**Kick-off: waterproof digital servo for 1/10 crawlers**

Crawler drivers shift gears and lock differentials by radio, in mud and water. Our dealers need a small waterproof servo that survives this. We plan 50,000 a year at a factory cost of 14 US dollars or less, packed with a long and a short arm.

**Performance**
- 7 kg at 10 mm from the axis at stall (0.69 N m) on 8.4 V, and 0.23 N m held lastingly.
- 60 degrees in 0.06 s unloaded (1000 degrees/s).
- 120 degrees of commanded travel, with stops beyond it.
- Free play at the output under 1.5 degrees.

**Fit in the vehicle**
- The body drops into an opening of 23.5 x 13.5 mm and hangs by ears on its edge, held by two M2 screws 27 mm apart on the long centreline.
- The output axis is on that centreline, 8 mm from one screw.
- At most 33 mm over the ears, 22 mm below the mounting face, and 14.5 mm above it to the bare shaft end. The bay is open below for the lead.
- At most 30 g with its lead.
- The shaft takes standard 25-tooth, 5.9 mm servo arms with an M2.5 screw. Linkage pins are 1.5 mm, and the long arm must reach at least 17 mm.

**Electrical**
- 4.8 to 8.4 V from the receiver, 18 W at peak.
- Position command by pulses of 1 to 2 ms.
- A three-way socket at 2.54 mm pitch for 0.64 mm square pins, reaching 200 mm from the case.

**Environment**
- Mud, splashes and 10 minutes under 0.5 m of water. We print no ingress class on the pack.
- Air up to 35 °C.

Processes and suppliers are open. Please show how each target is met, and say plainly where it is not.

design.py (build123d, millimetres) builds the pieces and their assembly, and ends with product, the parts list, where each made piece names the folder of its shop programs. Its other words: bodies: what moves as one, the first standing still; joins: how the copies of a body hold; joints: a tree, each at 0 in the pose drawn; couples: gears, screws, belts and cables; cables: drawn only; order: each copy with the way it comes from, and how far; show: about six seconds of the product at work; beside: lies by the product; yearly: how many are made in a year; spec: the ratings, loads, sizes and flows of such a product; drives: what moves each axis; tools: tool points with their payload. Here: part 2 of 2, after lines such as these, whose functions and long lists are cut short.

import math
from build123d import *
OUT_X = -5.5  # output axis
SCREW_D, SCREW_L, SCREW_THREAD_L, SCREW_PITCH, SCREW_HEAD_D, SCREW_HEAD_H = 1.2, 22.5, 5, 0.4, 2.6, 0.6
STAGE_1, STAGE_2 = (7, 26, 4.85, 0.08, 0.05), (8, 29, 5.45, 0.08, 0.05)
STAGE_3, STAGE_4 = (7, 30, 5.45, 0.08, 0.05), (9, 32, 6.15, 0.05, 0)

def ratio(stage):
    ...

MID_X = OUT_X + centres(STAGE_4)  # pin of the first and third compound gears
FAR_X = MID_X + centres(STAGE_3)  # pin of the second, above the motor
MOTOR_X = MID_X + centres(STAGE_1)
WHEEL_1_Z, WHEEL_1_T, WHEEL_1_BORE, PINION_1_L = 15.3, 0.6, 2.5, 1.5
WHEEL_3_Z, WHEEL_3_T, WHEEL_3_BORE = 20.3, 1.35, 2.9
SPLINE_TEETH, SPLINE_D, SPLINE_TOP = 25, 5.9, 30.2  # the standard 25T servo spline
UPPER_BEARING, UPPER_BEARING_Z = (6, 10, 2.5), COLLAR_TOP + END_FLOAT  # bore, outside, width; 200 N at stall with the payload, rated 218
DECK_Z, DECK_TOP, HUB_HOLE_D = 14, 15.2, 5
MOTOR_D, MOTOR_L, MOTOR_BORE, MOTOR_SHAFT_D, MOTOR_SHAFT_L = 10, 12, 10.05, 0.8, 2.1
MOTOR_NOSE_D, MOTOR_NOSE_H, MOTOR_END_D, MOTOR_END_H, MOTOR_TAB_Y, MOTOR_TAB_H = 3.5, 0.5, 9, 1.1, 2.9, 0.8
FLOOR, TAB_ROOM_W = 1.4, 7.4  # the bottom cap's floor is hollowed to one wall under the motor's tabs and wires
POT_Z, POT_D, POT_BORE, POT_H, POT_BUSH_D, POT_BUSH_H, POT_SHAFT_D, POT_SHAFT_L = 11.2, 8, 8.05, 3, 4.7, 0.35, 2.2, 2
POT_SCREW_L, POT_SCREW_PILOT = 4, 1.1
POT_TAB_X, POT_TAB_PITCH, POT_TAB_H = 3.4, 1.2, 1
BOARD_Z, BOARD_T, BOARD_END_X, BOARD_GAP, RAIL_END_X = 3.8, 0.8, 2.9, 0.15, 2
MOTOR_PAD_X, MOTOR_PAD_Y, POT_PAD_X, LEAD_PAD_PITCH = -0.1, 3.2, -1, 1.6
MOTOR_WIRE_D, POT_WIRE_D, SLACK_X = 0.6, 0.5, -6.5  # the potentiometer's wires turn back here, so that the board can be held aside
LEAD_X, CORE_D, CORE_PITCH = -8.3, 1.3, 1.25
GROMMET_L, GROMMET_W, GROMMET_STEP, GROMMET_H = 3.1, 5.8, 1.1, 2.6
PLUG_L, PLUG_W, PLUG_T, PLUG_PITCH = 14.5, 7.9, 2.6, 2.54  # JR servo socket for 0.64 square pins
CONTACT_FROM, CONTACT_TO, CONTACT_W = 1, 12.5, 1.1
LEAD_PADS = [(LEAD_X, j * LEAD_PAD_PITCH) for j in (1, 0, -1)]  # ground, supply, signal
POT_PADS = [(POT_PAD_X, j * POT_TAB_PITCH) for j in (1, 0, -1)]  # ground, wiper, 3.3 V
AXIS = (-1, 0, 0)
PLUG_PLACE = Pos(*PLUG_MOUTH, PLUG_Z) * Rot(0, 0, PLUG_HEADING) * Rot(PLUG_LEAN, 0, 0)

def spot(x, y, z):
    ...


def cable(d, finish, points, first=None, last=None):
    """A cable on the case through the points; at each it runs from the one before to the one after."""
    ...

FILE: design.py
# The brown core's way through the coil; the red and orange cores lie one and two steps below it
COIL = [(9.9, 5.9, 7.6), (16.7, 4.6, 7.4), (22.2, 6.5, 7.4), (26.9, 11.9, 7.4), (29.4, 18, 7.4), (30.7, 26.4, 7.4), (33.4, 34.6, 7.4), (38.2, 39, 7.4), (41.2, 33.2, 7.4),
        (39.2, 22.9, 7.4), (36.8, 12.6, 7.4), (35.1, 4.9, 7.4), (31.8, 2.3, 7.4), (29, 6.4, 7.4), (30.6, 15.5, 7.4), (32, 25.4, 7.4), (34.4, 33.2, 7.4), (37.8, 36.9, 7.4),
        (39.6, 32, 7.4), (37.5, 22, 7.4), (35.3, 12.6, 7.4), (33.9, 6.4, 7.4), (31.9, 4.2, 7.4), (30.5, 7.5, 7.4), (32.3, 15.9, 7.4), (33.5, 25, 7.4), (35.5, 32.3, 7.4),
        (37.2, 34.4, 7.4), (38, 31.6, 7.2), (35.8, 23.4, 6), (34.5, 15.9, 3.6), (35.5, 9.6, 3.2), (37.5, 4.1, 3.2), (34.8, -0.5, 3.2), (31.6, 3.3, 3.2), (32.9, 9.9, 3.2),
        (32.4, 15.7, 3.2), (30.5, 10.5, 3.2)]
CORE_STEP = Vector(0.5, 0, -1.2)
LEAD_OUT, LEAD_OUT_STEP = Vector(27.8, -0.4, 5), Vector(-0.9, 0.6, -0.7)
TIE = [(37.9, 25.6, 8.6), (33.5, 23.2, 8.9), (29, 19.8, 8), (28.4, 19.4, 5), (33.5, 20, 0.5), (39.5, 20.6, 3), (40.2, 21.6, 7.2), (35, 21.6, 8.8), (29.2, 18.4, 8.2),
       (28.2, 18, 5), (33, 18.6, 0.5), (38.6, 19.2, 2.5), (39.8, 19.6, 5)]


def lead_core(k, finish):
    y = (1 - k) * CORE_PITCH
    entry = PLUG_PLACE * Pos(PLUG_L, (k - 1) * PLUG_PITCH, 0)
    inward = -entry.x_axis.direction
    way = [spot(*LEAD_PADS[k], BOARD_Z), spot(LEAD_X, y, FLOOR), spot(LEAD_X, y, -GROMMET_H), *(Vector(p) + CORE_STEP * k for p in COIL),
           LEAD_OUT + LEAD_OUT_STEP * k, entry.position, entry.position + inward * (PLUG_L - CONTACT_TO)]
    core = cable(CORE_D, finish, way, last=inward)
    core["through"][1][2] = core["through"][2][2] = list(BELOW)
    return core


def motor_wire(j, finish):
    tab_z = DECK_Z - MOTOR_L - MOTOR_TAB_H / 2
    way = [spot(MOTOR_X - 0.1, j * MOTOR_TAB_Y, tab_z), spot(MOTOR_PAD_X + BOARD_Z - tab_z, j * MOTOR_PAD_Y, tab_z), spot(MOTOR_PAD_X, j * MOTOR_PAD_Y, BOARD_Z)]
    return cable(MOTOR_WIRE_D, finish, way, last=ABOVE)


def pot_wire(k, finish):
    """From its tab along the potentiometer's back, round half a circle, and along the board to its pad."""
    (x, y), high, low = POT_PADS[k], POT_Z - POT_H - POT_WIRE_D * 0.6, BOARD_Z + BOARD_T + POT_WIRE_D * 0.6
    way = [(OUT_X + POT_TAB_X - 0.1, high, (0, 1, 0)), (SLACK_X, high, (0, 1, 0)), (SLACK_X - (high - low) / 2, (high + low) / 2, BELOW), (SLACK_X, low, (0, -1, 0)), (x, low, (0, -1, 0))]
    return {"d": POT_WIRE_D, "finish": finish, "through": [["case", list(spot(along, y, z)), list(heading)] for along, z, heading in way]}


def made(folder, material, finish, **more):
    return {"folder": folder, "material": material, "finish": finish, **more}


def bought(name, material, finish, grams, **more):
    return {"bought": name, "material": material, "finish": finish, "grams": grams, **more}


def forming_thread(length, threaded):
    return [{"male": True, "d": SCREW_D, "pitch": -SCREW_PITCH, "from": [0, 0, threaded - length], "to": [0, 0, -length]}]


def hinge(name, moves, x, z, **more):
    return {"name": name, "type": "hinge", "on": "case", "moves": moves, "at": spot(x, 0, z), "axis": AXIS, **more}


def put(*copies, way, travel=30):
    return {"put": list(copies), "from": way, "travel": travel}


ABOVE, BELOW, SKY = (-1, 0, 0), (1, 0, 0), (0, 0, 1)  # above is the spline's side
STALL_TORQUE = 0.69  # N m at 8.4 V
NYLON, GEAR_STEEL, SOFT_STEEL, BRASS = "PA6-GF30", "stainless steel 420", "stainless steel 303", "brass C360"
MOTOR = "coreless motor 10 x 12, knurled shaft 0.8, 8.4 V, 3 ohm, 35000 rpm, 6.1 mN m and 2.8 A at stall"
POT = "servo potentiometer 8 mm, 5k linear, 220 degrees, split blade shaft"
UPPER, LOWER = "open ball bearing MR106, 6 x 10 x 2.5, greased", "open ball bearing MR93, 3 x 9 x 2.5, greased"
PLUG = "JR servo socket, 3 crimp contacts at 2.54 mm, 3 A"

product = {
    "name": "Waterproof digital micro servo, 7 kg cm",
    "yearly": 50000,
    "pieces": {
        "Middle case": made("middle_case", "aluminium 6063-T6", "#1456b4 anodised aluminium"),
        "Top cap": made("top_cap", NYLON, "black plastic"),
        "Bottom cap": made("bottom_cap", NYLON, "black plastic"),
        "Gear deck": made("gear_deck", NYLON, "black plastic"),
        "Output gear": made("output_gear", GEAR_STEEL, "stainless steel"),
        "Third pinion": made("third_pinion", GEAR_STEEL, "stainless steel"),
        "Third wheel": made("third_wheel", GEAR_STEEL, "stainless steel"),
        "Second pinion": made("second_pinion", GEAR_STEEL, "stainless steel"),
        "Second wheel": made("second_wheel", GEAR_STEEL, "stainless steel"),
        "First pinion": made("first_pinion", GEAR_STEEL, "stainless steel"),
        "First wheel": made("first_wheel", SOFT_STEEL, "stainless steel"),
        "Motor pinion": made("motor_pinion", BRASS, "brass"),
        "Deck bush": made("deck_bush", BRASS, "brass"),
        "Cap bush": made("cap_bush", BRASS, "brass"),
        "Control board": made("board", "FR4", "green"),
        "Upper gasket": made("upper_gasket", "silicone", "black rubber"),
        "Lower gasket": made("lower_gasket", "silicone", "black rubber"),
        "Insulating pad": made("pad", "foam", "dark grey foam"),
        "Grommet": made("grommet", "silicone", "black rubber"),
        "Long arm": made("long_arm", NYLON, "black plastic"),
        "Short arm": made("short_arm", NYLON, "black plastic"),
        "Motor can": bought(MOTOR, "steel, nickel plated", "nickel", 4.9),
        "Motor rotor": bought(MOTOR, "copper", "copper", 0.9),
        "Potentiometer body": bought(POT, "PBT", "black plastic", 0.5),
        "Potentiometer shaft": bought(POT, "acetal", "white plastic", 0.08),
        "Upper bearing outer ring": bought(UPPER, "bearing steel", "steel", 0.4),
        "Upper bearing inner ring": bought(UPPER, "bearing steel", "steel", 0.2),
        "Lower bearing outer ring": bought(LOWER, "bearing steel", "steel", 0.56),
        "Lower bearing inner ring": bought(LOWER, "bearing steel", "steel", 0.17),
        "Middle pin": bought("hardened gear pin 1.23 h5 x 11, ground, 62 HRC", "hardened steel", "steel", 0.1),
        "Far pin": bought("hardened gear pin 0.88 h5 x 8, ground, 62 HRC", "hardened steel", "steel", 0.04),
        "Shaft seal": {"bought": "ORING 5.8x0.8", "material": "rubber NBR"},
        "Screw seal": {"bought": "ORING 1.2x0.4", "material": "rubber NBR"},
        "Case screw": bought("thread-forming pan head screw 1.2 x 22.5, plain shank, cross recess", "stainless steel", "stainless steel", 0.22,
                             threads=forming_thread(SCREW_L, SCREW_THREAD_L)),
        "Potentiometer screw": bought("thread-forming pan head screw 1.2 x 4, cross recess", "stainless steel", "stainless steel", 0.055,
                                      threads=forming_thread(POT_SCREW_L, POT_SCREW_L)),
        "Arm screw": {"bought": "ISO7045 M2.5x6", "finish": "nickel"},  # with thread locker when an arm is fitted
        "Plug housing": bought(PLUG, "PBT", "black plastic", 0.35),
        "Plug contact": bought(PLUG, "brass", "gold", 0.078),
    },
    "bodies": {
        "case": ["Middle case-1"],
        "output": ["Output gear-1", "Upper bearing inner ring-1", "Lower bearing inner ring-1", "Potentiometer shaft-1"],
        "third gear": ["Third pinion-1", "Third wheel-1"],
        "second gear": ["Second pinion-1", "Second wheel-1"],
        "first gear": ["First pinion-1", "First wheel-1"],
        "rotor": ["Motor rotor-1", "Motor pinion-1"],
    },
    "joins": [
        ["First wheel-1", "First pinion-1", "press"],
        ["Second wheel-1", "Second pinion-1", "press"],
        ["Third wheel-1", "Third pinion-1", "press"],
        ["Motor pinion-1", "Motor rotor-1", "press"],
        ["Deck bush-1", "Gear deck-1", "press"],
        ["Cap bush-1", "Top cap-1", "press"],
        ["Middle pin-1", "Deck bush-1", "glue"],  # retaining compound takes up the play at its foot
        ["Far pin-1", "Gear deck-1", "press"],
        ["Upper bearing outer ring-1", "Top cap-1", "press"],
        ["Motor can-1", "Middle case-1", "glue"],
        ["Insulating pad-1", "Bottom cap-1", "glue"],  # self-adhesive
    ],
    "joints": [
        hinge("output", "output", OUT_X, UPPER_BEARING_Z, range=[-60, 60]),
        hinge("third gear", "third gear", MID_X, WHEEL_3_Z),
        hinge("second gear", "second gear", FAR_X, WHEEL_3_Z),
        hinge("first gear", "first gear", MID_X, WHEEL_1_Z),
        hinge("rotor", "rotor", MOTOR_X, DECK_Z),
    ],
    "couples": [
        {"follows": "third gear", "drive": "output", "ratio": -ratio(STAGE_4), "between": ["Third pinion-1", "Output gear-1"]},
        {"follows": "second gear", "drive": "third gear", "ratio": -ratio(STAGE_3), "between": ["Second pinion-1", "Third wheel-1"]},
        {"follows": "first gear", "drive": "second gear", "ratio": -ratio(STAGE_2), "between": ["First pinion-1", "Second wheel-1"]},
        {"follows": "rotor", "drive": "first gear", "ratio": -ratio(STAGE_1), "between": ["Motor pinion-1", "First wheel-1"]},
    ],
    # The greased train passes 0.75 of the motor's torque. On 6 V: 1.8 A, 4 mN m x 205 x 0.75 = 0.61 N m at stall, and 0.08 s for 60 degrees.
    # On 8.4 V the controller holds the motor to 2.15 A: 4.7 mN m, 0.72 N m, and 0.06 s for 60 degrees.
    # After 2 s of stall it drops to 0.7 A, and a thermistor shuts the gate driver off once the case passes 65 C.
    "drives": [{"joint": "output", "by": ["Motor can-1", "Motor rotor-1"], "rated": 0.23, "peak": STALL_TORQUE, "speed": 1000, "brake": False}],
    "tools": [{"on": "Output gear-1", "at": spot(OUT_X + 10, 0, SPLINE_TOP), "payload_kg": 7}],
    # Rails: 4.8 to 8.4 V, 3 A, from the receiver through the plug and the red and brown cores to J1;
    #        3.3 V, 50 mA, from regulator U2 to controller U1, the thermistor and the potentiometer
    # Motor: 2.15 A at most, also in reversing, measured at shunt R2, from the H-bridge Q1 to Q4 (12 A, gate driver U3; it brakes) through J3 and the red and black wires
    # Potentiometer: 0.7 mA, through J2 and the green, yellow and red wires; its wiper goes to U1's converter
    # Command: a pulse of 1 to 2 ms on the orange core to U1. There is no holding brake, fan or stop button
    "cables": [
        lead_core(0, "#55201c plastic"), lead_core(1, "#d8261e plastic"), lead_core(2, "#f08a1e plastic"),  # one flat 26 AWG lead, as three cores
        motor_wire(1, "red plastic"), motor_wire(-1, "black plastic"),
        pot_wire(0, "green plastic"), pot_wire(1, "yellow plastic"), pot_wire(2, "red plastic"),
        cable(1, "black plastic", TIE),  # a twist tie, which carries no current
    ],
    "order": [
        {"group": "deck", "steps": [
            {"put": ["Gear deck-1"]},
            put("Deck bush-1", way=ABOVE),
            put("Middle pin-1", "Far pin-1", way=ABOVE)]},
        {"group": "motor", "steps": [{"put": ["Motor can-1", "Motor rotor-1"]}, put("Motor pinion-1", way=ABOVE)]},
        {"group": "first gear", "steps": [{"put": ["First pinion-1"]}, put("First wheel-1", way=BELOW)]},
        {"group": "second gear", "steps": [{"put": ["Second pinion-1"]}, put("Second wheel-1", way=BELOW)]},
        {"group": "third gear", "steps": [{"put": ["Third pinion-1"]}, put("Third wheel-1", way=ABOVE)]},
        {"group": "last stage", "steps": [{"put": ["Output gear-1"]}, put("@third gear", way=(0, -1, 0))]},
        {"group": "top", "steps": [
            {"put": ["Top cap-1"]},
            put("Cap bush-1", way=BELOW),
            put("Shaft seal-1", "Upper gasket-1", way=BELOW),  # with silicone grease, which also keeps the gasket in its groove
            put("Upper bearing outer ring-1", "Upper bearing inner ring-1", way=BELOW)]},
        {"group": "bottom", "steps": [
            {"put": ["Bottom cap-1"]},
            put("Grommet-1", way=BELOW),
            put("Insulating pad-1", "Lower gasket-1", way=ABOVE),
            put(*[f"Screw seal-{k}" for k in range(1, 5)], way=BELOW)]},
        {"put": ["Middle case-1"]},
        put("Lower bearing outer ring-1", "Lower bearing inner ring-1", way=ABOVE),
        put("@deck", way=ABOVE),
        put("@motor", way=BELOW),
        put("@first gear", way=ABOVE),  # pins, bores, end faces and all teeth get 0.15 g of lithium grease with MoS2 as the gears go in
        put("@second gear", way=ABOVE),
        put("@last stage", way=ABOVE),  # the third wheel lies in the output's neck, so a nest lowers the two in mesh
        put("@top", way=ABOVE),
        put("Potentiometer body-1", "Potentiometer shaft-1", way=BELOW),  # centred, and already wired to the board, which hangs aside
        put("Potentiometer screw-1", way=BELOW),
        put("Control board-1", way=BELOW),  # the lead, through its grommet, is on it; the motor's wires are soldered from below, and the lead's joints potted in silicone
        put("@bottom", way=BELOW),
        put(*[f"Case screw-{k}" for k in range(1, 5)], way=BELOW),
        put("Plug housing-1", "Plug contact-1", "Plug contact-2", "Plug contact-3", way=SKY),
        put("Long arm-1", "Short arm-1", "Arm screw-1", way=SKY),
    ],
    "beside": ["Long arm-1", "Short arm-1", "Arm screw-1"],
    "show": [
        {"move": {"output": 60}, "seconds": 1.2},
        {"move": {"output": -60}, "seconds": 2},
        {"move": {"output": 25}, "seconds": 1.4},
        {"move": {"output": 0}, "seconds": 1.4},
    ],
    "spec": {"grams": 26, "volts": 8.4, "watts": 18, "loads": [{"joint": "output", "newton_metres": STALL_TORQUE}]},
}
